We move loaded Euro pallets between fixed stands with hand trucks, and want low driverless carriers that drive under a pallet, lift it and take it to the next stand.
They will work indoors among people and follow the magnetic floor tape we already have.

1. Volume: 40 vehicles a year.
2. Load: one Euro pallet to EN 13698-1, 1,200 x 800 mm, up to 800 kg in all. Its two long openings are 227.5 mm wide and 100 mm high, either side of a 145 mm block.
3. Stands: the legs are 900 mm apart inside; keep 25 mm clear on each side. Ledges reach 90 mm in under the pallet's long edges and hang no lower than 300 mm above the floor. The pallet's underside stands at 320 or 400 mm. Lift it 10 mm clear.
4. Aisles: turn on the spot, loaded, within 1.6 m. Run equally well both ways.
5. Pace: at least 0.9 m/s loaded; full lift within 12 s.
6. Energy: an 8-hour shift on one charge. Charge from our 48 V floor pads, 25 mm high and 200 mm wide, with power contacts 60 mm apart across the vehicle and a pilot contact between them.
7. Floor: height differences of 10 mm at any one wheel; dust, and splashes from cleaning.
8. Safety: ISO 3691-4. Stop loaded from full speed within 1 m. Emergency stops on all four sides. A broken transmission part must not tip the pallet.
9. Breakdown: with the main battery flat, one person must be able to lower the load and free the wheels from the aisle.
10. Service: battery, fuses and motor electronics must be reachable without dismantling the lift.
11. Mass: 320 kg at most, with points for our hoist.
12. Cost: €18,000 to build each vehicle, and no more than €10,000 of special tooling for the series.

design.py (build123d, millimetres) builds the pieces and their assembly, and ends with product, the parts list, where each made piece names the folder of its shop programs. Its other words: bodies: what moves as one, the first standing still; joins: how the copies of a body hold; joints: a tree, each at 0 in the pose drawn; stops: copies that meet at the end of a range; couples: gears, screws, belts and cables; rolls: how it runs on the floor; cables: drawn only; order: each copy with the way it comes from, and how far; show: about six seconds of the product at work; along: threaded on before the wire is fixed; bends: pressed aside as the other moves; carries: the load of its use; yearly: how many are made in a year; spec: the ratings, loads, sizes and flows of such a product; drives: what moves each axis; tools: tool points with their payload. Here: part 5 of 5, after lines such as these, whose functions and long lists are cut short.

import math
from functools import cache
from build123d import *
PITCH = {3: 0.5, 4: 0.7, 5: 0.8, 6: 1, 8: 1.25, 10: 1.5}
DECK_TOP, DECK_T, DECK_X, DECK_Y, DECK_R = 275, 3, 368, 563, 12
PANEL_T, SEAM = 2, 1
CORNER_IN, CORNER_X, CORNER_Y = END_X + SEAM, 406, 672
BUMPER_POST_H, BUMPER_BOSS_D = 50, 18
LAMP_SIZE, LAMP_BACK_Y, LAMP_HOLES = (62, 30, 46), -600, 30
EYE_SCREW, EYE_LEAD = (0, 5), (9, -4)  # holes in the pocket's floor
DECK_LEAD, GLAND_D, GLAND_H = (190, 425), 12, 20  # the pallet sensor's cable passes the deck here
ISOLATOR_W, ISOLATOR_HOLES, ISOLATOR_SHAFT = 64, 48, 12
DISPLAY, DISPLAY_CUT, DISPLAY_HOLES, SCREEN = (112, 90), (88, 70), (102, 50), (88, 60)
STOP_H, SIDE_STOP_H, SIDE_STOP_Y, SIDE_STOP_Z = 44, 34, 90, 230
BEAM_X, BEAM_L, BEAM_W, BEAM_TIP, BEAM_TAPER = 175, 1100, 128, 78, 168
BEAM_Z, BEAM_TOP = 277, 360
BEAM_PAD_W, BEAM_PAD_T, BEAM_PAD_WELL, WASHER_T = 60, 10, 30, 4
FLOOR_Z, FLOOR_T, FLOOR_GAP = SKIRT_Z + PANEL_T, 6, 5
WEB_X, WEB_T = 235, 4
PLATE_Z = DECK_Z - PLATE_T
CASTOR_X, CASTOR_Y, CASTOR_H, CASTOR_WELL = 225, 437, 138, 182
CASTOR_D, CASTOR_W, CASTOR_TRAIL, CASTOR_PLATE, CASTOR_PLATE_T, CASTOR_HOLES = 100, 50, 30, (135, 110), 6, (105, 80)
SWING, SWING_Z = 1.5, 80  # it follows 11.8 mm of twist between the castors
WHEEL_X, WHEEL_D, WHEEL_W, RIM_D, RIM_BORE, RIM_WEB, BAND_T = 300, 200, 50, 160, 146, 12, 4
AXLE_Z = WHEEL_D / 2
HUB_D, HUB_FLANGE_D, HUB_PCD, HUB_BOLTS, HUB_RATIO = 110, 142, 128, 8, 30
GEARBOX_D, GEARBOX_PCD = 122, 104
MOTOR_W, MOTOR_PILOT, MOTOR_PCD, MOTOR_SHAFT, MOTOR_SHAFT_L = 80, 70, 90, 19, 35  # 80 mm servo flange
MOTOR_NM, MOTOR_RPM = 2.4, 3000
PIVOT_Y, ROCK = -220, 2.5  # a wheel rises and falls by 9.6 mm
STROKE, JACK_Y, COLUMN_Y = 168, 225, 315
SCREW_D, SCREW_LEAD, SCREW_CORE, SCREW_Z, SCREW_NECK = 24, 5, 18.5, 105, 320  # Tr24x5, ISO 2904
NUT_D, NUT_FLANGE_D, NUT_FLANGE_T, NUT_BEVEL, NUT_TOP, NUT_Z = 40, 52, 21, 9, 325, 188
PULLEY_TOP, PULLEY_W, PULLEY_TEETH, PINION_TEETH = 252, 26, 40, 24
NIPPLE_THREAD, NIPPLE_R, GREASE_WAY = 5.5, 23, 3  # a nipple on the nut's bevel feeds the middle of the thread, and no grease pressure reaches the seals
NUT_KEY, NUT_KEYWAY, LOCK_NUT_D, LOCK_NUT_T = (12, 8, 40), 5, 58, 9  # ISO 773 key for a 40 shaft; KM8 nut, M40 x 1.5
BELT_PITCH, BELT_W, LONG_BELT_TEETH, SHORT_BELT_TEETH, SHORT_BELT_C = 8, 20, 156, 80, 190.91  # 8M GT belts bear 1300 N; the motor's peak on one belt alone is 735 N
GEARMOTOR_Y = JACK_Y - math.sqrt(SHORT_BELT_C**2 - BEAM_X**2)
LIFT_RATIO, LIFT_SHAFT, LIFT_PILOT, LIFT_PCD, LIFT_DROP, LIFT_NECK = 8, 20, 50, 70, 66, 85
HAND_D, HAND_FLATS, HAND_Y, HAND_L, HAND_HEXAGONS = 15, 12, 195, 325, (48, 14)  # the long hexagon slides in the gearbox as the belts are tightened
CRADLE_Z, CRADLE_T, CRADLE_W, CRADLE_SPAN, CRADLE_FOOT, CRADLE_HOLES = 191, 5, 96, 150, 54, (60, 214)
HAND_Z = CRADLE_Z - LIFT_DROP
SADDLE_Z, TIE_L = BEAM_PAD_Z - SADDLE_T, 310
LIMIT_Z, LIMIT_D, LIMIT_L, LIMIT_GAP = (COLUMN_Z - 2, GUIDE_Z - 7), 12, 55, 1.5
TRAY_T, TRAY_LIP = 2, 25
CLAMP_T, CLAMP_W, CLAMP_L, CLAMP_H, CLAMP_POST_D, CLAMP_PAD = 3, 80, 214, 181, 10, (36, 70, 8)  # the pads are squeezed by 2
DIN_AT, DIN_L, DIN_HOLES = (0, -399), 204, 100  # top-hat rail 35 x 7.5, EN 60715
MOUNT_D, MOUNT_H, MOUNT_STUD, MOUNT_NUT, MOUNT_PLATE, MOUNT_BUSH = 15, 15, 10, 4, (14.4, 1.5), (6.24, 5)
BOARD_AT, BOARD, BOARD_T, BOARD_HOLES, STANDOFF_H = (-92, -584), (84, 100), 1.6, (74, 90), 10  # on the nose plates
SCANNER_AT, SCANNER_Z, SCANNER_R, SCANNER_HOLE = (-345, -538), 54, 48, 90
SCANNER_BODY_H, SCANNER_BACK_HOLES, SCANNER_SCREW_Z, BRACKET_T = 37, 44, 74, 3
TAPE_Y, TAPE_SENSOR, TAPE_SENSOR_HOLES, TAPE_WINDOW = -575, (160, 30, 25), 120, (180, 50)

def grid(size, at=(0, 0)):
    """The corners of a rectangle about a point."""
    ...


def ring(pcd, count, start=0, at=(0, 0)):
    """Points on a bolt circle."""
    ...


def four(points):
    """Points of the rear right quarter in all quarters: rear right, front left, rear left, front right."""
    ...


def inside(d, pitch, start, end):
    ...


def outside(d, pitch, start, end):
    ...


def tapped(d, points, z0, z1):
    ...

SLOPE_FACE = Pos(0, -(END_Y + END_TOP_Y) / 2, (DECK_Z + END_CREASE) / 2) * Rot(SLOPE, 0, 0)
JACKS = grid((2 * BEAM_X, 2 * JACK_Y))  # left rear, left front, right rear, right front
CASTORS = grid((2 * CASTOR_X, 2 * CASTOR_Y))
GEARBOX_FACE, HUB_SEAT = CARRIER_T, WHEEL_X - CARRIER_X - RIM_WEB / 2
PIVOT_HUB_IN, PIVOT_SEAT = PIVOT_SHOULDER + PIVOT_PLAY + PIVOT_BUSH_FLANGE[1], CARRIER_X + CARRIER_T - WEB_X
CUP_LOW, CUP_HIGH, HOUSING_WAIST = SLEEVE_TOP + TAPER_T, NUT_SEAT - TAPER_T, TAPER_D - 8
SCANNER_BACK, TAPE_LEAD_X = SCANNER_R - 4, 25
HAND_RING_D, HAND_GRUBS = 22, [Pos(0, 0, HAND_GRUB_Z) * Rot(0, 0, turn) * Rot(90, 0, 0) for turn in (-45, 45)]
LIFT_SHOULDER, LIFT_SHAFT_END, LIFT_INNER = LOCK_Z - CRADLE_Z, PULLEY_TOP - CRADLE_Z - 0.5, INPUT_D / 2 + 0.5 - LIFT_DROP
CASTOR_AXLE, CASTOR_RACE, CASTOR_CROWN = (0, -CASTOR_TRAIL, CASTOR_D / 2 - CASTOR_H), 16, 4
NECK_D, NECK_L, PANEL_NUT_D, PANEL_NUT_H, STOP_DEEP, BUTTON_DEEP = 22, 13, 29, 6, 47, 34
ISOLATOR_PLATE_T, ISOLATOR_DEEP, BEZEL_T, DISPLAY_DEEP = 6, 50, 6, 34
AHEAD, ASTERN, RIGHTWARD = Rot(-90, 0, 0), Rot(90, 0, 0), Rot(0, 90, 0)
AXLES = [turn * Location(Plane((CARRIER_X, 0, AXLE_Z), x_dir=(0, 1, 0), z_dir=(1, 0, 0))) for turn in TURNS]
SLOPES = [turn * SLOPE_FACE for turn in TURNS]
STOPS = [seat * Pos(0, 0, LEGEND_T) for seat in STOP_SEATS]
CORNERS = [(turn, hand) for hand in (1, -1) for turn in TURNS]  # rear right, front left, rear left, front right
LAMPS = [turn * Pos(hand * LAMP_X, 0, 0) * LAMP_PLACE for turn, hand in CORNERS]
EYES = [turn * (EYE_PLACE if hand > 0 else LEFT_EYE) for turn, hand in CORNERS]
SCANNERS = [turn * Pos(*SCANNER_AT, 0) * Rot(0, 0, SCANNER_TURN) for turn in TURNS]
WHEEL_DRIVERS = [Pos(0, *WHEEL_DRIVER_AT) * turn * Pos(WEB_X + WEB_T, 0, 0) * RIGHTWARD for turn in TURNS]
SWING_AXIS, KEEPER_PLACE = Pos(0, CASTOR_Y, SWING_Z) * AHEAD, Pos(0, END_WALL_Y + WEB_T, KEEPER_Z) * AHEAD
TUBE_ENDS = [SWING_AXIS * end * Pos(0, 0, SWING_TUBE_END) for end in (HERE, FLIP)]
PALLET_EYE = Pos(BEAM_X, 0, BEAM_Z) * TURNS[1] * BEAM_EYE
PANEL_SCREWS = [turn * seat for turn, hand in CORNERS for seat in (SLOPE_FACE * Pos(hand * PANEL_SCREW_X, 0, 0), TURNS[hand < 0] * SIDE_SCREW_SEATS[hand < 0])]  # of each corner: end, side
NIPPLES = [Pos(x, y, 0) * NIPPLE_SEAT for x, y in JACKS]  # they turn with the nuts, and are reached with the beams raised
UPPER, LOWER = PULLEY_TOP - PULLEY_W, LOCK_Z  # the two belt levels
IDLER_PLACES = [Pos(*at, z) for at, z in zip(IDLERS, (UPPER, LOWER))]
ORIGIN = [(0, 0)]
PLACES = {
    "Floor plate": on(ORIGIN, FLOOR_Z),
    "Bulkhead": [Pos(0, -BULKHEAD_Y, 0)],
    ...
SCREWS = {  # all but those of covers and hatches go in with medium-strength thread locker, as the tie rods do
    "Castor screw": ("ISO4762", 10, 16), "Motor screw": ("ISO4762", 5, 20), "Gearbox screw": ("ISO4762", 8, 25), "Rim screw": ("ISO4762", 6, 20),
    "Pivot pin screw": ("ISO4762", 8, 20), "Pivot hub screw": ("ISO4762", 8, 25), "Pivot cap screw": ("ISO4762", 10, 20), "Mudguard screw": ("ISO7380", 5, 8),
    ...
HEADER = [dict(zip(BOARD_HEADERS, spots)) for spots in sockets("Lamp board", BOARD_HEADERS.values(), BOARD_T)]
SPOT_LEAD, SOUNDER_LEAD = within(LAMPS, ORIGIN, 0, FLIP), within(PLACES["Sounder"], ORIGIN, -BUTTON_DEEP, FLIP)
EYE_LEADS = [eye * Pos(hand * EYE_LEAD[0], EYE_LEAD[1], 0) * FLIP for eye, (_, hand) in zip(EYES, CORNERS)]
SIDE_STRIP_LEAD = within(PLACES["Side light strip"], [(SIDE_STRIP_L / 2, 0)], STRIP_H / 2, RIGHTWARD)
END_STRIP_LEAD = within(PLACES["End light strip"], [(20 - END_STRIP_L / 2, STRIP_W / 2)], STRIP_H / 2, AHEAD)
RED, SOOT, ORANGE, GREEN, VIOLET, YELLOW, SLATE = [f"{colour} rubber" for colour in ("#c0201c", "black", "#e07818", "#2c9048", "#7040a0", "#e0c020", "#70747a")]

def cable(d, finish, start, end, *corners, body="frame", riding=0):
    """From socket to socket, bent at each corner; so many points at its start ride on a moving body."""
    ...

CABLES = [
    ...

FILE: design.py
    cable(4, SLATE, EYE_LEADS[3], HEADER[1]["left sensor"], (277, 625, 209), (277, 564, 209), (124, 564, 209), (108, 552, 209)),
    cable(3, SLATE, SIDE_STRIP_LEAD[0], HEADER[1]["side strip"], (360, 497, 144), (360, 558, 204), (92, 558, 204), (92, 552, 191)),
    cable(3, SLATE, END_STRIP_LEAD[1], HEADER[1]["end strip"], (145, 588, 143), (158, 572, 143), (158, 572, 173), (76, 552, 173)),
    cable(4, SLATE, SOUNDER_LEAD[1], HEADER[1]["sounder"], (111, 578, 198), (60, 552, 198)),
]


# ---------------------------------------------------------------- Product

BLUE, WHITE, GREY, BLACK = "#0b36b8 paint", "#f0f0ee paint", "#33363a paint", "#2b2b2c plastic"
S355, S235, DC01, ALU = "structural steel S355", "mild steel S235", "steel DC01", "aluminium 6061-T6"

MADE = {
    **dict.fromkeys(("Floor plate", "Bulkhead", "Front bulkhead", "End wall", "Front end wall", "Web", "Pivot post", "Top rail", "Stop lug", "Seam rail"), (S355, GREY)),
    **dict.fromkeys(("Carrier", "Rocker pad", "Swing axle", "Axle tube", "Castor pad"), (S355, GREY)),
    **dict.fromkeys(("Jack plate", "Saddle", "Pivot cap", "Nut plate", "Pin keeper"), (S355, "zinc steel")),
    **dict.fromkeys(("Mudguard", "Cable tray", "Battery tray", "Battery clamp", "Scanner bracket", "Lamp bracket"), (DC01, "zinc steel")),
    **dict.fromkeys(("Rear panel", "Front panel", "Right panel", "Left panel", "Skirt side", "Skirt end", "Beam side", "Beam sensor side"), (DC01, WHITE)),
    **dict.fromkeys(("Right corner", "Left corner", "Right bumper", "Left bumper"), ("PETG", BLUE)),
    **dict.fromkeys(("Side hatch", "Middle hatch", "End hatch", "Corner hatch"), ("ABS", BLACK)),
    **dict.fromkeys(("Column guide", "Pulley spacer"), (ALU, "aluminium")),
    **dict.fromkeys(("Rim", "Pivot hub", "Jack housing", "Seal sleeve", "Stop collar", "Idler spacer", "Hand drive"), ("steel C45", "blackened steel")),
    "Pivot pin": ("steel C45", "chrome"), "Axle pin": ("steel C45", "chrome"), "Lift screw": ("steel C45", "steel"),
    **dict.fromkeys(("Centre deck", "Side deck"), (S235, BLUE)),
    "Gearmotor cradle": (S235, "zinc steel"), "Axle roof": (S235, GREY),
    "Beam top": (S355, WHITE), "Beam pad": (S355, WHITE), "Column": ("hardened shaft steel", "ground steel"), "Lift nut": ("phosphor bronze", "bronze"),
    **dict.fromkeys(("Corner shield", "Castor guard", "Side partition"), (DC01, GREY)),
    "Buffer": ("rubber NBR", "black rubber"), **dict.fromkeys(("Clamp pad", "Seam seal", "Nose seal"), ("foam", "black rubber")),
    **dict.fromkeys(("Tape sensor bracket", "Nose plate"), ("aluminium 5052-H32", "aluminium")), "Lamp board": ("FR4", "green"),
}

THREADS = {"Beam pad": {"threads": tapped(10, [(0, COLUMN_Y - JACK_Y)], 0, BEAM_PAD_T)}}


def bought(name, material, finish, grams, threads=(), **more):
    return {"bought": name, "material": material, "finish": finish, "grams": grams, **({"threads": list(threads)} if threads else {}), **more}


def standoff(d, height, stud, *more, shape="hexagon"):
    return bought(f"{shape} standoff M{d} x {height}, male and female", *more, [outside(d, PITCH[d], (0, 0, 0), (0, 0, -stud)), *tapped(d, ORIGIN, height, height - 3 * d)])


MOTOR = "brushless servo motor 48 V 750 W 20 A, 80 mm flange, 2.4 N m at 3000 rpm, with 24 V spring brake 4 N m and a safety encoder, SIL 2 and PL d, with two separate outputs"
HUB_GEARBOX = "planetary hub gearbox 30:1 for an 80 mm servo flange, 150 N m peak, with wheel bearings and shaft seal"
LIFT_GEARBOX = "right-angle planetary gearbox 8:1 for an 80 mm servo flange, 60 N m, with a second, hollow output for a 12 mm hexagon"
FLANGE_UNIT = "light oval flanged ball bearing unit, self-aligning, shaft 15, bolts 53 apart"
CASTOR = "heavy swivel castor, top plate 135 x 110, 100 x 50 crowned polyurethane, offset 30, 450 kg"
TYRE = "press-on tyre 200 x 50 for a 160 rim, polyurethane 93 Shore A on a steel band, 500 kg"
TAPER = "taper roller bearing 32008, 40 x 68 x 19"
STOP, SIDE_STOP = [f"emergency stop for a 22 mm hole, mushroom 40 across and {height} high, turn to release, 3 NC" for height in (STOP_H, SIDE_STOP_H)]
IDLER = "belt tension roller 80 x 26 with two flanges, on sealed ball bearings, axle tapped M10"
ISOLATOR = "load-break main switch 63 A 60 V DC with an auxiliary contact, lockable, plate 64 x 64"
SCANNER = "safety laser scanner 24 V 4 W, 270 degrees, 3 m protective field"
SPOTLIGHT = "blue LED warning spotlight 24 V 6 W"
TOUCH = "touch display 4.3 inch 24 V 3 W"
CHARGING = "charging collector 60 V 40 A with two power contacts and a pilot contact, sprung through 8 mm"
MOUNT = "rubber buffer mount 15 x 15 M4, stud 10 mm and tapped hole"
NECK = [outside(NECK_D, 1.5, (0, 0, -NECK_L), (0, 0, -0.5))]
BOUGHT = {
    **{name: {"bought": f"{kind} M{d}x{length}", "finish": "stainless steel" if kind == "ISO7380" else "zinc steel"} for name, (kind, d, length) in SCREWS.items()},
    "Tie rod": {"bought": f"ROD M10x{TIE_L}"},
    "Tie nut": {"bought": "ISO7040 M10"},
    "Dowel": {"bought": "ISO2338 8x16"},
    **{name: {"bought": "CLINCH M4"} for name in ("Clinch nut", "Deck nut")},
    "Standoff": {"bought": f"STANDOFF M3x{STANDOFF_H}"},
    "Levelling nut": {"bought": "ISO4032 M5"},
    "Grub screw": {"bought": "ISO4026 M4x4"},
    "Panel washer": bought("large washer 5.3 x 15 x 1.2", "stainless steel 304", "stainless steel", 1.5),
    "Idler washer": {"bought": "ISO7089 M10"},
    "Top insert": {"bought": "INSERT M4x8"},
    "Lamp insert": {"bought": "INSERT M4x8"},
    "Lug insert": {"bought": "INSERT M5x8"},
    "Castor plate": bought(CASTOR, "steel", "zinc steel", 1000),
    "Castor fork": bought(CASTOR, "steel", "zinc steel", 900),
    "Castor wheel": bought(CASTOR, "polyurethane on aluminium", "#c8641e plastic", 800),
    "Motor stator": bought(MOTOR, "aluminium", "#24262a paint", 1750),
    "Motor brake": bought(MOTOR, "steel", "#3c3f44 paint", 750),
    "Motor encoder": bought(MOTOR, "PA6-GF30", "#8c1c1c plastic", 130),
    "Motor rotor": bought(MOTOR, "steel", "steel", 770),
    "Hub gearbox": bought(HUB_GEARBOX, "steel", "blackened steel", 2400, tapped(8, ring(GEARBOX_PCD, 4), GEARBOX_FACE, GEARBOX_FACE + 12)),
    "Hub gearbox input": bought(HUB_GEARBOX, "steel", "steel", 260),
    "Wheel hub": bought(HUB_GEARBOX, "steel", "blackened steel", 1900, tapped(6, ring(HUB_PCD, HUB_BOLTS), HUB_SEAT, HUB_SEAT - 10)),
    "Tyre": bought(TYRE, "polyurethane rubber", "#c8641e plastic", 540),
    "Tyre band": bought(TYRE, "steel", "blackened steel", 810),
    "Pivot bush": bought("flanged composite bush 40 x 44 x 26, flange 53", "steel strip with bronze and PTFE lining", "tin-plated steel", 62),
    "Axle bush": bought("flanged composite bush 25 x 28 x 21.5, flange 35", "steel strip with bronze and PTFE lining", "tin-plated steel", 24),
    "Axle shim": bought("shim ring 25 x 35 x 1", "spring steel", "steel", 4),
    "Hand bearing": bought(FLANGE_UNIT, "zinc", "zinc steel", 75),
    "Hand bearing ring": bought(FLANGE_UNIT, "bearing steel 100Cr6", "ground steel", 28, [
        inside(4, PITCH[4], *[(grub * Pos(0, 0, d / 2)).position for d in (HAND_RING_D, HAND_D)]) for grub in HAND_GRUBS]),
    "Hand drive plug": bought("snap-in hole plug 25, head 30", "PA6", "black plastic", 2),
    "Column bush": bought("wrapped composite bush 30 x 34 x 30", "steel strip with bronze and PTFE lining", "tin-plated steel", 45),
    "Wiper": bought("rod wiper seal 30 x 40 x 7", "rubber NBR", "black rubber", 4),
    "Bearing cup": bought(TAPER, "bearing steel 100Cr6", "ground steel", 89),
    "Bearing cone": bought(TAPER, "bearing steel 100Cr6", "ground steel", 181),
    "Jack seal": bought("rotary shaft seal 52 x 68 x 8, type A, nbr", "rubber NBR", "black rubber", 26),
    "Thread wiper": bought("oiled felt wiper ring 24 x 32 x 4", "felt", "grey felt", 1),
    "Grease nipple": bought("straight cone-head lubricating nipple with an M6 thread", "steel", "zinc steel", 3, [outside(6, 1, (0, 0, -NIPPLE_THREAD), (0, 0, 0))]),
    "Wire eye": bought("eye bolt M4 x 10", "stainless steel 304", "stainless steel", 3, [outside(4, PITCH[4], (0, 0, -10), (0, 0, 0))]),
    "Height sensor": bought("draw-wire position sensor 24 V 0.5 W, 250 mm, two channels of 4 to 20 mA", "aluminium", "#2050a0 paint", 120),
    "Nut key": bought("parallel key form A 12 x 8 x 40", "steel C45", "steel", 28),
    "Nut pulley": bought("timing pulley 8M GT, 40 teeth, 20 mm belt, two flanges, bore 40, keyway 12", ALU, "aluminium", 430),
    "Pinion": bought("timing pulley 8M GT, 24 teeth, 20 mm belt, two flanges, bore 20, keyway 6", ALU, "aluminium", 155),
    "Lock nut": bought("bearing lock nut KM8, M40 x 1.5, self-locking", "steel", "blackened steel", 85, [inside(NUT_D, 1.5, (0, 0, 0), (0, 0, LOCK_NUT_T))]),
    "Lift gearbox": bought(LIFT_GEARBOX, "aluminium and steel", "#3c3f44 paint", 3200, tapped(6, ring(LIFT_PCD, 4, 45), 0, -14) + [
        inside(5, PITCH[5], (x, -LIFT_NECK, z - LIFT_DROP), (x, 14 - LIFT_NECK, z - LIFT_DROP)) for x, z in ring(MOTOR_PCD, 4, 45)]),
    "Lift gearbox shaft": bought(LIFT_GEARBOX, "steel", "steel", 400, tapped(6, ORIGIN, LIFT_SHAFT_END, LIFT_SHAFT_END - 18)),
    "Lift gearbox input": bought(LIFT_GEARBOX, "steel", "steel", 170),
    "Lift gearbox through shaft": bought(LIFT_GEARBOX, "steel", "steel", 530),
    "Pinion washer": bought("shaft end washer 6.6 x 30 x 2", "steel", "zinc steel", 10),
    "Saddle washer": bought("heavy washer 8.4 x 25 x 4", "steel", "zinc steel", 14),
    "Short belt": bought(f"high-torque timing belt 8M GT, 20 wide, endless, {BELT_PITCH * SHORT_BELT_TEETH} long", "rubber", "black rubber", 72, flexible=True),
    "Long belt": bought(f"high-torque timing belt 8M GT, 20 wide, endless, {BELT_PITCH * LONG_BELT_TEETH} long", "rubber", "black rubber", 140, flexible=True),
    "Idler axle": bought(IDLER, "steel", "zinc steel", 120, tapped(10, ORIGIN, PLATE_Z - UPPER, PLATE_Z - UPPER - 20)),
    "Idler roller": bought(IDLER, "PA6", "black plastic", 190),
    "Pallet sensor": bought("photoelectric sensor M8, 24 V 0.5 W", "stainless steel 304", "black plastic", 10, [outside(8, 1, (0, 0, -30), (0, 0, -0.5))]),
    "Pallet sensor nut": {"bought": "ISO4035 M8x1"},
    "Limit sensor": bought("inductive limit sensor M12, 24 V 0.3 W, 4 mm", "brass", "nickel", 25, [outside(LIMIT_D, 1, (0, 0, 3), (0, 0, LIMIT_L))]),
    "Limit sensor nut": {"bought": "ISO4035 M12x1"},
    "Battery": bought("lithium-ion battery 48 V 50 Ah, 100 A peak, with protection board, thermistors, charge gauge on CAN and a fused, switched charging port", "steel case", "#1f2a38 paint", 13000),
    "Servo driver": bought("servo driver 48 V 30 A, 60 A peak, CANopen, with inrush limiter, brake output, brake release input and safe torque off", "aluminium", "#16181a paint", 550),
    "Contactor": bought("DC contactor 100 A, coil 24 V 2 W with diode, mirror contact", "PBT-GF30", "black plastic", 200),
    "Main fuse": bought("fuse holder with bolt-in fuses 63 A and 10 A, 58 V", "PBT-GF30", "#b02020 plastic", 110),
    "Power terminals": bought("two-pole distribution terminal block 125 A with three 30 A branch fuses, 58 V", "PA6", "grey plastic", 180),
    "Inertial sensor": bought("inertial sensor, six axes, 24 V 0.5 W, CAN", "aluminium", "#d0701c paint", 70),
    "Brake release unit": bought("brake release unit with its own lithium battery 24 V 1.2 Ah, protection board, thermistor, charger and three fused outputs, clips on a top-hat rail", "ABS", "grey plastic", 420),
    "Branch fuses": bought("two-pole fuse block 24 V with five blade fuses, 5 A, 3 A, 2 A, 2 A and 1 A, clips on a top-hat rail", "PA6", "grey plastic", 140),
    "Charging block": bought(CHARGING, "PA6-GF30", "black plastic", 380),
    "Charging contact": bought(CHARGING, "copper", "copper", 60),
    "Top-hat rail": bought(f"top-hat rail 35 x 7.5 EN 60715, {DIN_L} long", "steel", "zinc steel", 60),
    "Safety controller": bought("modular safety controller 24 V 8 W, two channels, PL e, with speed monitor and analogue inputs, clips on a top-hat rail", "PC", "#e8c010 plastic", 650),
    "Converter": bought("DC-DC converter 48 V to 24 V 240 W, clips on a top-hat rail", "aluminium", "aluminium", 700),
    "Mount stud": bought(MOUNT, "steel", "zinc steel", 2.9, [outside(4, PITCH[4], (0, 0, 0), (0, 0, -MOUNT_STUD))]),
    "Mount rubber": bought(MOUNT, "rubber NR", "black rubber", 2.4),
    "Mount top": bought(MOUNT, "steel", "zinc steel", 2.3, tapped(4, ORIGIN, MOUNT_H, MOUNT_H - MOUNT_NUT)),
    "Computer": bought("fanless navigation computer 24 V 20 W with radio, CAN and digital I/O", "aluminium", "#50555c paint", 900),
    "Bumper post": standoff(5, BUMPER_POST_H, FLOOR_T, "steel", "zinc steel", 20),
    "Clamp post": standoff(6, CLAMP_H, TRAY_T + FLOOR_T, "steel", "zinc steel", 110, shape="round"),
    "Wall grommet": bought("snap-in cable bush 25 x 22 for a 4 mm panel", "PA6", "black plastic", 1),
    "Lane grommet": bought("oblong snap-in cable bush 35 x 63 for a 4 mm panel", "PA6", "black plastic", 3),
    "Lead grommet": bought("snap-in cable bush 16 x 13 for a 3 mm panel", "PA6", "black plastic", 0.7),
    "Cable gland": bought("cable gland M12 x 1.5 for 3 to 6.5 mm", "PA6", "grey plastic", 4, [outside(GLAND_D, 1.5, (0, 0, -8), (0, 0, 0))]),
    "Gland nut": bought("gland lock nut M12 x 1.5", "PA6", "grey plastic", 1, [inside(GLAND_D, 1.5, (0, 0, 0), (0, 0, 5))]),
    "Scanner": bought(SCANNER, "aluminium", "#e8c010 paint", 520, [
        inside(5, PITCH[5], (x * SCANNER_BACK_HOLES / 2, SCANNER_BACK, SCANNER_SCREW_Z - SCANNER_Z), (x * SCANNER_BACK_HOLES / 2, SCANNER_BACK - 10, SCANNER_SCREW_Z - SCANNER_Z)) for x in (-1, 1)]),
    "Scanner hood": bought(SCANNER, "PC", "#101012 plastic", 150),
    "Tape sensor": bought("magnetic guide tape sensor 24 V 1 W, 160 wide, CAN", "aluminium", "black plastic", 180, tapped(4, [(-TAPE_SENSOR_HOLES / 2, 0), (TAPE_SENSOR_HOLES / 2, 0)], 0, -10)),
    "Overhang sensor": bought("time-of-flight distance sensor 24 V 0.5 W", "PC", "#15181c plastic", 20, tapped(4, [EYE_SCREW], 0, 9)),
    "Spotlight": bought(SPOTLIGHT, "aluminium", "#101012 paint", 130, tapped(4, [(-LAMP_HOLES / 2, 0), (LAMP_HOLES / 2, 0)], 0, 9)),
    "Spotlight lens": bought(SPOTLIGHT, "PC", "#1c2c5c plastic", 6),
    "Side light strip": bought("self-adhesive green LED light strip 24 V 7 W, 720 long", "silicone", "#5cff8c plastic", 45),
    "End light strip": bought("self-adhesive green LED light strip 24 V 3 W, 330 long", "silicone", "#5cff8c plastic", 20),
    "Antenna": bought("self-adhesive patch antenna 2.4 and 5 GHz", "ABS", "black plastic", 25),
    "Blanking plug": bought("snap-in hole plug 40, head 50", "PA6", "#8a94a0 plastic", 6),
    "Stop legend": bought("yellow legend disc 50 for a 22 mm stop button", "PC", "#f2c832 plastic", 3),
    "Stop body": bought(STOP, "PA6", "#e8a820 plastic", 14, NECK),
    "Stop head": bought(STOP, "PA6", "#e0281c plastic", 20),
    "Stop contacts": bought(STOP, "PA6", "grey plastic", 28),
    "Side stop body": bought(SIDE_STOP, "PA6", "#e0281c plastic", 14, NECK),
    "Side stop head": bought(SIDE_STOP, "PA6", "#e0281c plastic", 14),
    "Side stop contacts": bought(SIDE_STOP, "PA6", "grey plastic", 28),
    "Panel nut": bought("fixing ring M22 x 1.5 for panel devices", "PA6", "grey plastic", 4, [inside(NECK_D, 1.5, (0, 0, 0), (0, 0, PANEL_NUT_H))]),
    "Sounder": bought("panel sounder 24 V 2 W, 22 mm fixing", "PC", "#3a3c3c plastic", 70, NECK),
    "Reset button": bought("lit push button 22 mm, 24 V, spring return, 2 NO", "stainless steel 304", "#6c86a8 plastic", 35, NECK),
    "Key switch": bought("key switch 16 mm, 24 V, four positions: automatic, manual, wheels free, lift free; two channels and two more contacts", "zinc", "chrome", 30, [outside(16, 1, (0, 0, -NECK_L), (0, 0, -0.5))]),
    "Key switch nut": bought("panel nut M16 x 1", "brass", "nickel", 3, [inside(16, 1, (0, 0, 0), (0, 0, 3))]),
    "Isolator body": bought(ISOLATOR, "PA6", "black plastic", 170, tapped(4, grid((ISOLATOR_HOLES, ISOLATOR_HOLES)), -PANEL_T, -PANEL_T - 12)),
    "Isolator plate": bought(ISOLATOR, "ABS", "#d8505c plastic", 25),
    "Isolator knob": bought(ISOLATOR, "PA6", "#c01424 plastic", 18),
    "Display": bought(TOUCH, "ABS", "#3a3a42 plastic", 240, tapped(3, grid(DISPLAY_HOLES), 0, BEZEL_T - 1)),
    "Display glass": bought(TOUCH, "glass", "#3c4c84 plastic", 14),
}


def every(*names):
    return [f"{name}-{k + 1}" for name in names for k in range(len(PLACES[name]))]


def some(name, *numbers):
    return [f"{name}-{k}" for k in numbers]


def share(k, parts, *names):
    """The k-th of so many equal shares of each piece's copies."""
    return [copy for name in names for size in [len(PLACES[name]) // parts] for copy in every(name)[k * size:(k + 1) * size]]


def on_side(k, *names):
    """The copies on the right (0) or on the left (1)."""
    return [copy for name in names for copy, place in zip(every(name), PLACES[name]) if place.position.X * (1 - 2 * k) > 0]


def way(place, sign=1):
    """Where a place's z axis points."""
    return [round(sign * v, 5) for v in place.z_axis.direction]


def put(copies, source, travel, **more):
    return {"put": list(copies), "from": list(source), "travel": travel, **more}


def group(name, steps, source, travel):
    return [{"group": name, "steps": steps}, put(["@" + name], source, travel)]


def drive_in(copies):
    """Screws that all point one way go in along their own axis."""
    name, _, number = copies[0].rpartition("-")
    return put(copies, way(PLACES[name][int(number) - 1]), SCREWS[name][2] + 2)


UP, DOWN = (0, 0, 1), (0, 0, -1)
SIDES, JACK_NAMES = ("right", "left"), ("left rear", "left front", "right rear", "right front")
NUT_PULLEYS = [["Nut pulley-5", "Pulley spacer-1"], some("Nut pulley", 1, 2), ["Pulley spacer-2", "Nut pulley-6"], some("Nut pulley", 3, 4)]  # lower, upper
ROCKER_CASTORS = (2, 0)  # on the right rocker and on the left
SIDE_PANELS = ("Right panel-1", "Left panel-1")
CROSS_WALLS = every("Bulkhead", "End wall", "Front bulkhead", "Front end wall")
RAIL_DEVICES = every("Brake release unit", "Safety controller", "Branch fuses", "Converter")
BEAM_SIDES = [some("Beam side", 1, 2), ["Beam side-3", "Beam sensor side-1"]]


def castor(k):
    return [put(share(k, 4, "Castor plate", "Castor fork", "Castor wheel"), DOWN, 110), drive_in(share(k, 4, "Castor screw"))]


def front_axle():
    """It is welded and bushed on the bench, lifted in from below, shimmed, and pinned from the front."""
    steps = [{"put": ["Swing axle-1"]}, put(["Axle tube-1"], way(SWING_AXIS), 100), put(["Castor pad-1"], (1, 0, 0), 160), put(["Castor pad-2"], (-1, 0, 0), 160),
             *[put(share(k, 2, "Axle bush"), way(end), 25) for k, end in enumerate(TUBE_ENDS)]]
    return [*group("front axle", steps, DOWN, 140), put(every("Axle shim"), DOWN, 70), put(["Axle pin-1"], way(SWING_AXIS), 210),
            {"put": ["Pin keeper-1"], "path": [[60, 0, 0], [0, 30, 0]]}, drive_in(every("Keeper screw")), *castor(1), *castor(3)]


def rocker(k):
    """It is built on the bench with its whole drive, and slides on to its pin from the side."""
    out, back = way(AXLES[k]), way(AXLES[k], -1)
    steps = [{"put": share(k, 2, "Carrier")}, put(share(k, 2, "Rocker pad"), DOWN, 15), put([f"Buffer-{k + 3}"], UP, 45),
             *group(f"{SIDES[k]} pivot hub", [{"put": share(k, 2, "Pivot hub")}, put([f"Pivot bush-{2 * k + 1}"], back, 30), put([f"Pivot bush-{2 * k + 2}"], out, 30)], out, 22), drive_in(share(k, 2, "Pivot hub screw")),
             put(share(k, 2, "Hub gearbox", "Hub gearbox input", "Wheel hub"), out, 20), drive_in(share(k, 2, "Gearbox screw")),
             put(share(k, 3, "Motor stator", "Motor brake", "Motor encoder", "Motor rotor"), back, 45), drive_in(share(k, 3, "Motor screw")),
             *group(f"{SIDES[k]} tyred rim", [{"put": share(k, 2, "Rim")}, put(share(k, 2, "Tyre", "Tyre band"), back, 55)], out, 55), drive_in(share(k, 2, "Rim screw"))]
    return [{"put": share(k, 2, "Pivot pin"), "path": [[90 * v for v in back], [0, 0, 220]]}, drive_in(share(k, 2, "Pivot pin screw")), put([f"Buffer-{k + 1}"], out, 140),
            *group(f"{SIDES[k]} rocker", steps, out, 330), put(share(k, 2, "Pivot cap"), out, 100), drive_in(share(k, 2, "Pivot cap screw")),
            put(share(k, 2, "Mudguard"), UP, 230), drive_in(share(k, 2, "Mudguard screw")), *castor(ROCKER_CASTORS[k])]


def jack(k):
    housing = [{"put": [f"Jack housing-{k + 1}"]}, put(some("Bearing cup", k + 1) + some("Bearing cone", k + 1), UP, 35), put([f"Jack seal-{k + 1}"], UP, 12), put([f"Lift nut-{k + 1}"], UP, 125),
               put(some("Bearing cup", k + 5) + some("Bearing cone", k + 5), DOWN, 90), put([f"Jack seal-{k + 5}"], DOWN, 70), put([f"Seal sleeve-{k + 1}"], DOWN, 70),
               put([f"Thread wiper-{k + 1}"], UP, 8), put([f"Grease nipple-{k + 1}"], way(NIPPLES[k]), 22)]
    return [*group(f"{JACK_NAMES[k]} jack", housing, UP, 75), drive_in(share(k, 4, "Housing screw")), put([f"Nut key-{k + 1}"], (1, 0, 0), 10)]


def scanner(k):
    steps = [{"put": share(k, 2, "Scanner bracket")}, put(share(k, 2, "Scanner", "Scanner hood"), UP, 45), drive_in(share(k, 2, "Scanner screw"))]
    return group(f"scanner {k + 1}", steps, way(SCANNERS[k] * ASTERN), 80)


def nose_plate(k):
    steps = [{"put": share(k, 2, "Nose plate")}, put(share(k, 2, "Standoff"), DOWN, 12), put(share(k, 2, "Nose seal"), DOWN, 12), put([f"Lead grommet-{k + 5}"], UP, 12),
             put(share(k, 2, "Lamp board"), UP, 30), drive_in(share(k, 2, "Board screw"))]
    return [*group(f"nose plate {k + 1}", steps, (0, 2 * k - 1, 0), 150), drive_in(share(k, 2, "Nose plate screw"))]


def corner(k, name):
    eye, lamp, hand = EYES[k], LAMPS[k], CORNERS[k][1]
    spot = [{"put": share(k, 4, "Lamp bracket")}, put(share(k, 4, "Spotlight", "Spotlight lens"), way(lamp), 10), drive_in(share(k, 4, "Spotlight screw"))]
    cover = f"{'Right' if hand > 0 else 'Left'} corner-{k % 2 + 1}"
    steps = [{"put": [cover]}, put(share(k, 4, "Top insert"), UP, 10), put(share(k, 4, "Lamp insert"), DOWN, 10),
             *[put([f"Lug insert-{n + 1}"], way(PANEL_SCREWS[n]), 10) for n in (2 * k, 2 * k + 1)], put([f"Lead grommet-{k + 1}"], way(PLACES["Lead grommet"][k]), 12),
             put(share(k, 4, "Overhang sensor"), way(eye), 32), drive_in(share(k, 4, "Overhang sensor screw")), *group(f"{name} spotlight", spot, DOWN, 115), drive_in(share(k, 4, "Lamp bracket screw"))]
    return group(f"{name} corner", steps, DOWN, 20)


def stop_button(k):
    out, back = way(STOPS[k]), way(STOPS[k], -1)
    body, head, contacts = [f"{'Stop' if k < 2 else 'Side stop'} {part}-{k % 2 + 1}" for part in ("body", "head", "contacts")]
    return [put([f"Stop legend-{k + 1}"], out, 5), put([body, head], out, 16), put([f"Panel nut-{k + 1}"], back, 14), put([contacts], back, 8)]


def side_hood(k):
    """A side deck goes on with its two corners. The side panel follows from the side, and comes off by itself to lay a wheel's driver open."""
    panel = [{"put": [SIDE_PANELS[k]]}, put(share(k, 2, "Clinch nut"), DOWN, 10), *stop_button(k + 2), put(share(k, 2, "Side light strip"), DOWN, 10)]
    gland = [] if k else [put(["Cable gland-1"], DOWN, 12), put(["Gland nut-1"], UP, 8)]
    steps = [{"put": [f"Side deck-{k + 1}"]}, *corner(k, f"{('rear', 'front')[k]} {SIDES[k]}"), *corner(3 - k, f"{('front', 'rear')[k]} {SIDES[k]}"), drive_in(on_side(k, "Corner screw")), *gland]
    return [*group(f"{SIDES[k]} hood", steps, UP, 210), *group(f"{SIDES[k]} panel", panel, (1 - 2 * k, 0, 0), 80), drive_in(on_side(k, "Cover screw")),
            put(on_side(k, "Corner hatch", "Side hatch", "Blanking plug"), UP, 15), drive_in(on_side(k, "Hatch screw"))]


def end_panel_steps(k, panel, own):
    out, back = way(SLOPES[k]), way(SLOPES[k], -1)
    steps = [{"put": [panel]}, *own, *stop_button(k), put(share(k, 2, "Sounder", "Reset button"), out, 40), put(some("Panel nut", 5 + 2 * k, 6 + 2 * k), back, 34), put(share(k, 2, "End light strip"), DOWN, 10)]
    return group(panel[:-2].lower(), steps, (0, 2 * k - 1, 0), 140)


ORDER = [
    # the frame is welded and coated, and stands on trestles
    {"put": ["Floor plate-1"]}, put(every("Corner shield"), UP, 20), put(CROSS_WALLS, UP, 120), put(every("Web"), UP, 240),
    *[put(on_side(k, "Pivot post") + share(k, 2, "Stop lug", "Side partition"), (1 - 2 * k, 0, 0), 170) for k in range(2)], put(every("Castor guard", "Axle roof"), UP, 240),
    put(every("Top rail", "Seam rail"), UP, 20), put(every("Dowel"), UP, 12), {"put": ["Lead grommet-7"], "path": [[0, 0, 20], [20, 0, 0], [0, 0, 90]]},
    *[put([f"Wall grommet-{k + 1}"], way(place), 170) for k, place in enumerate(PLACES["Wall grommet"])], *[put([f"Lane grommet-{k + 5}"], (1 - 2 * k, 0, 0), 170) for k in range(2)],
    *[{"put": [f"Lane grommet-{k + 1}"], "path": [[40 * v for v in way(place)], [math.copysign(30, -place.position.X), 0, 0], [0, 0, 110]]} for k, place in enumerate(PLACES["Lane grommet"][:4])],
    # running gear
    *front_axle(), *rocker(0), *rocker(1),
    # electrics; computer and lift driver step aside under the seam rails
    put(["Charging block-1", *every("Charging contact")], UP, 230), put(every("Contactor", "Main fuse", "Power terminals", "Inertial sensor", "Height sensor"), UP, 240), drive_in(every("Foot screw")),
    put(["Top-hat rail-1"], UP, 240), drive_in(every("Top-hat screw")), put(RAIL_DEVICES, UP, 240),
    *[put(share(k, 3, "Servo driver"), way(WHEEL_DRIVERS[k]), 150) for k in range(2)], {"put": ["Servo driver-3"], "path": [[0, 0, 10], [-3, 0, 0], [0, 0, 130]]},
    *[drive_in(share(k, 3, "Driver screw")) for k in range(3)], *[put(share(k, 4, "Mount stud", "Mount rubber", "Mount top"), UP, 150) for k in range(4)],
    {"put": ["Computer-1"], "path": [[0, 0, 10], [3, 0, 0], [0, 0, 120]]}, drive_in(every("Computer screw")),
    *[step for k, side in enumerate((1, -1)) for step in (
        put(share(2 * k, 4, "Limit sensor nut"), (-side, 0, 0), 15), put(share(k, 2, "Limit sensor"), (side, 0, 0), 50), put(share(2 * k + 1, 4, "Limit sensor nut"), (side, 0, 0), 25))],
    drive_in(every("Scanner foot screw")), put(share(0, 2, "Levelling nut"), UP, 20), *scanner(0), *scanner(1), put(share(1, 2, "Levelling nut"), UP, 12),
    *[step for k in range(2) for step in group(f"tape sensor {k + 1}", [
        {"put": share(k, 2, "Tape sensor bracket")}, put(share(k, 2, "Tape sensor"), DOWN, 25), drive_in(share(k, 2, "Tape sensor screw"))], UP, 20)], drive_in(every("Tape bracket screw")),
    *[{"put": share(k, 2, name), "path": [[60 * (2 * k - 1), 0, 0], [0, 0, 120]]} for k in range(2) for name in ("Cable tray", "Cable tray screw")],
    put(["Battery tray-1"], UP, 230), put(every("Clamp post"), UP, 240), put(["Battery-1"], UP, 230),
    *group("battery clamp", [{"put": ["Battery clamp-1"]}, put(every("Clamp pad"), DOWN, 15)], UP, 60), drive_in(every("Clamp screw")),
    *group("hand bearing", [{"put": every("Hand bearing", "Hand bearing ring")}, *[put([f"Grub screw-{k + 1}"], way(place), 8) for k, place in enumerate(PLACES["Grub screw"])]], UP, 200),
    drive_in(every("Hand bearing screw")),
    # the lift is built on its plate and lowered in as one
    *group("lift unit", [
        {"put": ["Jack plate-1"]},
        *[step for k in range(4) for step in group(f"{JACK_NAMES[k]} guide", [
            {"put": [f"Column guide-{k + 1}"]}, put([f"Column bush-{k + 1}"], DOWN, 35), put([f"Column bush-{k + 5}"], UP, 42), put([f"Wiper-{k + 1}"], UP, 10)], UP, 45)],
        drive_in(every("Guide screw")), *[step for k in range(4) for step in jack(k)],
        *[put([pair[level] for pair in NUT_PULLEYS], DOWN, 70) for level in (1, 0)], put(every("Lock nut"), DOWN, 15),
        *group("gearmotor", [
            {"put": ["Gearmotor cradle-1"]}, put(every("Lift gearbox", "Lift gearbox shaft", "Lift gearbox input", "Lift gearbox through shaft"), DOWN, 70), drive_in(every("Lift gearbox screw")),
            put(["Pinion-1"], UP, 60), put(["Pinion-2"], UP, 35), put(["Pinion washer-1"], UP, 10), drive_in(["Pinion screw-1"])], DOWN, 80),
        *[{"put": [loop], "in_place": "opened"} for loop in ("Short belt-1", "Long belt-2", "Short belt-2", "Long belt-1")],  # over the flanges, while the cradle is loose and the idlers are out
        put(["Nut plate-1"], (0, -1, 0), 40), put(["Nut plate-2"], (0, 1, 0), 40), drive_in(every("Cradle screw")),
        *[put([f"Lift screw-{k + 1}"], UP, 225, lead=SCREW_LEAD, at=[*JACKS[k], 0]) for k in range(4)], put(every("Wire eye"), DOWN, 14),
        *[{"put": share(k, 2, "Idler axle", "Idler roller"), "path": [[30 * (2 * k - 1), 0, 0], [0, 0, -70]]} for k in range(2)], put(["Idler spacer-1"], (1, 0, 0), 60),
        put(every("Idler washer"), UP, 8), drive_in(every("Idler screw")), drive_in(every("Long idler screw")),
        put(share(2, 3, "Motor stator", "Motor brake", "Motor encoder", "Motor rotor"), (0, -1, 0), 40), drive_in(share(2, 3, "Motor screw"))], UP, 200),
    drive_in(every("Rail screw")), put(every("Column"), UP, 280),  # a clip holds each column up until its tie nut is on
    put(["Hand drive-1"], (0, 1, 0), HAND_L + 20), put(["Hand drive plug-1"], (0, 1, 0), 15),  # its grub screws are tightened through the jack plate's front window
    # skirt
    put(["Skirt side-1"], (1, 0, 0), 60), put(["Skirt side-2"], (-1, 0, 0), 60), put(["Skirt end-1"], (0, -1, 0), 130), put(["Skirt end-2"], (0, 1, 0), 130), drive_in(every("Skirt screw")),
    put(every("Bumper post"), UP, 60), *[{"put": [f"{side.capitalize()} bumper-{k % 2 + 1}"], "path": [[0, 0, 12], [x, y, 0]]} for k, (side, (x, y)) in enumerate(zip(sorted(2 * SIDES)[::-1], four([(150, -150)])))],
    drive_in(every("Bumper screw")),
    # hoods, end panels and centre deck
    put(every("Seam seal"), UP, 10), *side_hood(0), *side_hood(1), drive_in(every("Side deck screw")), *nose_plate(0), *nose_plate(1),
    *end_panel_steps(0, "Rear panel-1", [
        put(["Isolator body-1"], way(SLOPES[0], -1), 8), put(["Isolator plate-1", "Isolator knob-1"], way(SLOPES[0]), 15), drive_in(every("Isolator screw"))]),
    *end_panel_steps(1, "Front panel-1", [
        put(["Display-1", "Display glass-1"], way(SLOPES[1]), 40), drive_in(every("Display screw")),
        put(["Key switch-1"], way(SLOPES[1]), 40), put(["Key switch nut-1"], way(SLOPES[1], -1), 34)]),
    *[step for k, seat in enumerate(PANEL_SCREWS) for step in (put([f"Panel washer-{k + 1}"], way(seat), 5), drive_in([f"Panel screw-{k + 1}"]))],
    *group("centre deck", [{"put": ["Centre deck-1"]}, put(every("Deck nut"), DOWN, 10)], UP, 75), drive_in(every("Centre deck screw")),
    put(["Middle hatch-1"], UP, 15), drive_in(every("Middle hatch screw")),
    *[step for k in range(2) for step in group(f"end hatch {k + 1}", [{"put": share(k, 2, "End hatch")}, put(share(k, 2, "Antenna"), DOWN, 10)], UP, 15)],
    drive_in(every("End hatch screw")), drive_in(every("End wall screw")),
    # beams
    put(every("Saddle"), UP, 15), put(every("Saddle washer"), UP, 5), drive_in(every("Saddle screw")),
    *[step for k in range(2) for step in group(f"{SIDES[1 - k]} beam cover", [
        {"put": share(k, 2, "Beam top")}, put(share(k, 2, "Beam pad"), DOWN, 15), put(BEAM_SIDES[k][:1], DOWN, 20), put(BEAM_SIDES[k][1:], DOWN, 90), put(share(k, 2, "Tie rod"), DOWN, 15),
        *([put(["Pallet sensor-1"], way(PALLET_EYE), 35), put(["Pallet sensor nut-1"], way(PALLET_EYE, -1), 30)] if k else [])], UP, TIE_L + 5)],
    put(every("Stop collar"), DOWN, 40), put(every("Tie nut"), DOWN, 20),
]

WELDS = [  # MAG fillet welds; the beams' seams are ground flush and their edges broken
    *[("Floor plate-1", copy) for copy in CROSS_WALLS + every("Web", "Pivot post", "Castor guard", "Corner shield", "Side partition")],
    *[(f"Web-{k + 1}", copy) for k in range(2) for copy in [*CROSS_WALLS, "Axle roof-1", f"Castor guard-{2 - k}", *share(k, 2, "Top rail", "Pivot post", "Stop lug", "Side partition")]],
    *zip(every("Stop lug"), every("Top rail")), *zip(every("Corner shield"), 2 * CROSS_WALLS[1::2]),
    *[(copy, wall) for k, name in enumerate(("Castor guard", "Axle roof")) for copy in every(name) + share(k, 2, "Seam rail") for wall in CROSS_WALLS[2 * k:2 * k + 2]],
    *zip(every("Carrier"), every("Rocker pad")), *[("Swing axle-1", copy) for copy in every("Axle tube", "Castor pad")],
    *[(f"Beam top-{k + 1}", copy) for k in range(2) for copy in share(k, 2, "Beam pad") + BEAM_SIDES[k]], *BEAM_SIDES,
]
COVERS = ["Right corner-1", "Right corner-2", "Left corner-1", "Left corner-2"]
PRESSED = [
    *zip(every("Dowel"), every("Top rail")), *zip(every("Tyre band"), every("Rim")), *[(bush, f"Pivot hub-{k + 1}") for k in range(2) for bush in share(k, 2, "Pivot bush")],
    *zip(every("Bearing cup", "Jack seal"), 4 * every("Jack housing")), *zip(every("Bearing cone"), 2 * every("Lift nut")), *zip(every("Column bush", "Wiper"), 3 * every("Column guide")),
    *[(insert, COVERS[k]) for k in range(4) for insert in share(k, 4, "Top insert", "Lamp insert", "Lug insert")],  # melted in hot
    *[(nut, sheet) for k in range(2) for name, sheet in (("Clinch nut", SIDE_PANELS[k]), ("Deck nut", "Centre deck-1"), ("Standoff", f"Nose plate-{k + 1}")) for nut in share(k, 2, name)],
    *[(bush, "Axle tube-1") for bush in every("Axle bush")],
]
SNAPPED = [*[(plug, f"Side deck-{k + 1}") for k in range(2) for plug in on_side(k, "Blanking plug")],
           *zip(every("Wall grommet"), every("End wall", "Front end wall", "Web")), *zip(every("Lane grommet"), every("Bulkhead", "Bulkhead", "Front bulkhead", "Front bulkhead", "Web")),
           *zip(every("Lead grommet"), COVERS + every("Nose plate", "Axle roof")), ("Hand drive plug-1", "Front end wall-1"), *[(device, "Top-hat rail-1") for device in RAIL_DEVICES]]
GLUED = [*zip(every("Side light strip", "End light strip"), (*SIDE_PANELS, "Rear panel-1", "Front panel-1")), *zip(every("Antenna"), every("End hatch")), *zip(every("Clamp pad"), 2 * every("Battery clamp")),
         *zip(every("Buffer"), ("Floor plate-1", "Floor plate-1", *every("Rocker pad"))), *zip(every("Thread wiper"), every("Lift nut")),
         *zip(every("Seam seal", "Nose seal"), every("Seam rail", "Nose plate"))]

BODIES = {
    "frame": ["Floor plate-1"],
    "front axle": every("Swing axle", "Castor pad", "Axle tube", "Axle bush") + share(1, 4, "Castor plate", "Castor screw") + share(3, 4, "Castor plate", "Castor screw"),
    **{f"{side} carrier": share(k, 2, "Carrier", "Rocker pad", "Pivot hub", "Pivot hub screw", "Pivot bush", "Hub gearbox", "Gearbox screw") + [f"Buffer-{k + 3}"]
       + share(k, 3, "Motor stator", "Motor brake", "Motor encoder", "Motor screw") + share(ROCKER_CASTORS[k], 4, "Castor plate", "Castor screw") for k, side in enumerate(SIDES)},
    **{f"{side} wheel": share(k, 2, "Wheel hub", "Rim", "Tyre", "Tyre band", "Rim screw") for k, side in enumerate(SIDES)},
    **{f"{side} rotor": [f"Motor rotor-{k + 1}", f"Hub gearbox input-{k + 1}"] for k, side in enumerate(SIDES)},
    **{f"{name} fork": [f"Castor fork-{k + 1}"] for k, name in enumerate(JACK_NAMES)},
    **{f"{name} castor wheel": [f"Castor wheel-{k + 1}"] for k, name in enumerate(JACK_NAMES)},
    **{f"{side} beam": share(k, 2, "Lift screw", "Wire eye", "Column", "Stop collar", "Tie rod", "Tie nut", "Saddle", "Saddle washer", "Saddle screw", "Beam top", "Beam pad") + BEAM_SIDES[k] + k * every("Pallet sensor", "Pallet sensor nut")
       for k, side in enumerate(SIDES[::-1])},
    **{f"{name} nut": share(k, 4, "Lift nut", "Thread wiper", "Grease nipple", "Seal sleeve", "Nut key", "Lock nut") + some("Bearing cone", k + 1, k + 5) + NUT_PULLEYS[k] for k, name in enumerate(JACK_NAMES)},
    **{f"{side} idler": [f"Idler roller-{k + 1}"] for k, side in enumerate(SIDES)},
    "lift shaft": every("Lift gearbox shaft", "Pinion", "Pinion washer", "Pinion screw"),
    "hand drive": every("Lift gearbox through shaft", "Hand drive", "Hand bearing ring", "Grub screw"),
    "lift rotor": ["Motor rotor-3", "Lift gearbox input-1"],
    "main switch": ["Isolator knob-1"],
}


def hinge(name, parent, at, axis):
    return {"name": name, "type": "hinge", "on": parent, "moves": name, "at": list(at), "axis": list(axis)}


ACROSS = (-1, 0, 0)  # wheels that turn this way roll forward

JOINTS = [
    *[{"name": name, "type": "slide", "on": "frame", "moves": f"{side} beam", "at": [x, 0, DECK_TOP], "axis": UP, "range": [0, STROKE]} for name, side, x in (("lift", "left", -BEAM_X), ("right lift", "right", BEAM_X))],
    *[{"name": f"{side} suspension", "type": "hinge", "on": "frame", "moves": f"{side} carrier", "at": [x, PIVOT_Y, AXLE_Z], "axis": [1, 0, 0], "range": [-ROCK, ROCK]}
      for side, x in zip(SIDES, (WEB_X + PIVOT_SEAT, -WEB_X - PIVOT_SEAT))],
    *[hinge(f"{side} {part}", f"{side} carrier", (x, 0, AXLE_Z), ACROSS) for side, x in zip(SIDES, (WHEEL_X, -WHEEL_X)) for part in ("wheel", "rotor")],
    {**hinge("front axle", "frame", (0, CASTOR_Y, SWING_Z), (0, 1, 0)), "range": [-SWING, SWING]},
    *[hinge(f"{name} fork", "front axle" if y > 0 else f"{SIDES[x < 0]} carrier", (x, y, CASTOR_H - CASTOR_RACE), UP) for name, (x, y) in zip(JACK_NAMES, CASTORS)],
    *[hinge(f"{name} castor wheel", f"{name} fork", (x, y - CASTOR_TRAIL, CASTOR_D / 2), ACROSS) for name, (x, y) in zip(JACK_NAMES, CASTORS)],
    *[hinge(f"{name} nut", "frame", (*at, CUP_HIGH), UP) for name, at in zip(JACK_NAMES, JACKS)],
    *[hinge(f"{side} idler", "frame", place.position, UP) for side, place in zip(SIDES, IDLER_PLACES)],
    hinge("lift shaft", "frame", (0, GEARMOTOR_Y, CRADLE_Z), UP),
    hinge("hand drive", "frame", (0, HAND_Y, HAND_Z), (0, 1, 0)),
    hinge("lift rotor", "frame", (0, GEARMOTOR_Y - LIFT_NECK, HAND_Z), (0, 1, 0)),
    {**hinge("main switch", "frame", SLOPE_FACE.position, way(SLOPE_FACE)), "range": [0, 90], "holds_by": ["Isolator knob-1", "Isolator plate-1"]},
]
COUPLES = [
    *[{"follows": f"{side} rotor", "drive": f"{side} wheel", "ratio": -HUB_RATIO, "between": [f"Hub gearbox input-{k + 1}", f"Wheel hub-{k + 1}"], "unit": True} for k, side in enumerate(SIDES)],
    {"follows": "left front nut", "drive": "lift", "ratio": -360 / SCREW_LEAD, "between": ["Lift nut-2", "Lift screw-2"]},
    {"follows": "left rear nut", "drive": "left front nut", "between": ["Nut pulley-5", "Nut pulley-1"], "belt": "Long belt-1"},
    {"follows": "lift shaft", "drive": "left front nut", "between": ["Pinion-2", "Nut pulley-2"], "belt": "Short belt-1"},
    {"follows": "hand drive", "drive": "lift shaft", "ratio": 1, "between": ["Lift gearbox through shaft-1", "Lift gearbox shaft-1"], "unit": True},
    {"follows": "lift rotor", "drive": "hand drive", "ratio": LIFT_RATIO, "between": ["Lift gearbox input-1", "Lift gearbox through shaft-1"], "unit": True},
    {"follows": "right front nut", "drive": "lift shaft", "between": ["Nut pulley-3", "Pinion-1"], "belt": "Short belt-2"},
    {"follows": "right rear nut", "drive": "right front nut", "between": ["Nut pulley-6", "Nut pulley-4"], "belt": "Long belt-2"},
    {"follows": "right lift", "drive": "right front nut", "ratio": -SCREW_LEAD / 360, "between": ["Lift screw-4", "Lift nut-4"]},
]

PAYLOAD, GEAR_EFFICIENCY, SCREW_EFFICIENCY = 800, 0.9, 0.35
LIFT_REDUCTION = LIFT_RATIO * PULLEY_TEETH / PINION_TEETH
LIFT_FORCE = round(MOTOR_NM * LIFT_REDUCTION * GEAR_EFFICIENCY * SCREW_EFFICIENCY * 2000 * math.pi / SCREW_LEAD, -2)

product = {
    "name": "Under-pallet AGV with two lifting beams",
    "yearly": 40,
    "pieces": {**{name: {"folder": name.lower().replace(" ", "_"), "material": material, "finish": finish, **THREADS.get(name, {})} for name, (material, finish) in MADE.items()}, **BOUGHT},
    "bodies": BODIES,
    "joins": [*[[*pair, "weld"] for pair in WELDS], *[[*pair, "press"] for pair in PRESSED], *[[*pair, "glue"] for pair in GLUED], *[[*pair, "snap"] for pair in SNAPPED]],
    "joints": JOINTS,
    "stops": [*[{"joint": name, "at": at, "between": [f"{piece}-{k}", f"Column guide-{k}"]} for name, k in (("lift", 1), ("right lift", 3)) for at, piece in ((0, "Saddle"), (STROKE, "Stop collar"))],
              *[{"joint": f"{side} suspension", "at": at, "between": share(k, 2, *pair)} for k, side in enumerate(SIDES) for at, pair in ((ROCK, ("Carrier", "Stop lug")), (-ROCK, ("Rocker pad", "Web")))],
              *[{"joint": "front axle", "at": at, "between": ["Swing axle-1", web]} for at, web in zip((-SWING, SWING), every("Web"))]],
    "bends": [list(pair) for pair in zip(every("Buffer"), every("Carrier", "Web"))],
    "couples": COUPLES,
    "rolls": {"along": [0, 1, 0], "wheels": [*[[f"{side} wheel", f"Tyre-{k + 1}"] for k, side in enumerate(SIDES)], *[[f"{name} castor wheel", f"Castor wheel-{k + 1}"] for k, name in enumerate(JACK_NAMES)]]},
    # the drivers hold each peak to what the hub gearboxes and the belts bear
    "drives": [*[{"joint": f"{side} wheel", "by": [f"Motor stator-{k + 1}", f"Motor rotor-{k + 1}"], "rated": round(MOTOR_NM * HUB_RATIO * GEAR_EFFICIENCY), "peak": 150, "speed": 6 * MOTOR_RPM / HUB_RATIO, "brake": True}
                 for k, side in enumerate(SIDES)],
               {"joint": "lift", "by": ["Motor stator-3", "Motor rotor-3"], "rated": LIFT_FORCE, "peak": 1.3 * LIFT_FORCE, "speed": round(MOTOR_RPM / LIFT_REDUCTION * SCREW_LEAD / 60), "brake": True}],
    "tools": [{"on": f"Beam top-{k + 1}", "at": [x, 0, BEAM_TOP], "payload_kg": PAYLOAD / 2} for k, x in enumerate((-BEAM_X, BEAM_X))],
    "carries": [{"on": every("Beam top"), "newtons": round(9.81 * PAYLOAD)}],
    "cables": CABLES,
    "order": ORDER,
    "show": [{"light": True, "seconds": 0.3}, {"move": {"roll": 700}, "seconds": 1.5}, {"move": {"lift": STROKE}, "seconds": 1.5},
             {"move": {f"{name} fork": 180 for name in JACK_NAMES}, "seconds": 0.5}, {"move": {"roll": 0}, "seconds": 1.5}, {"move": {"lift": 0}, "seconds": 1.2}],
    "spec": {"size": [2 * CORNER_Y, None, BEAM_TOP], "grams": 240000, "volts": 48, "run_hours": 8},
}
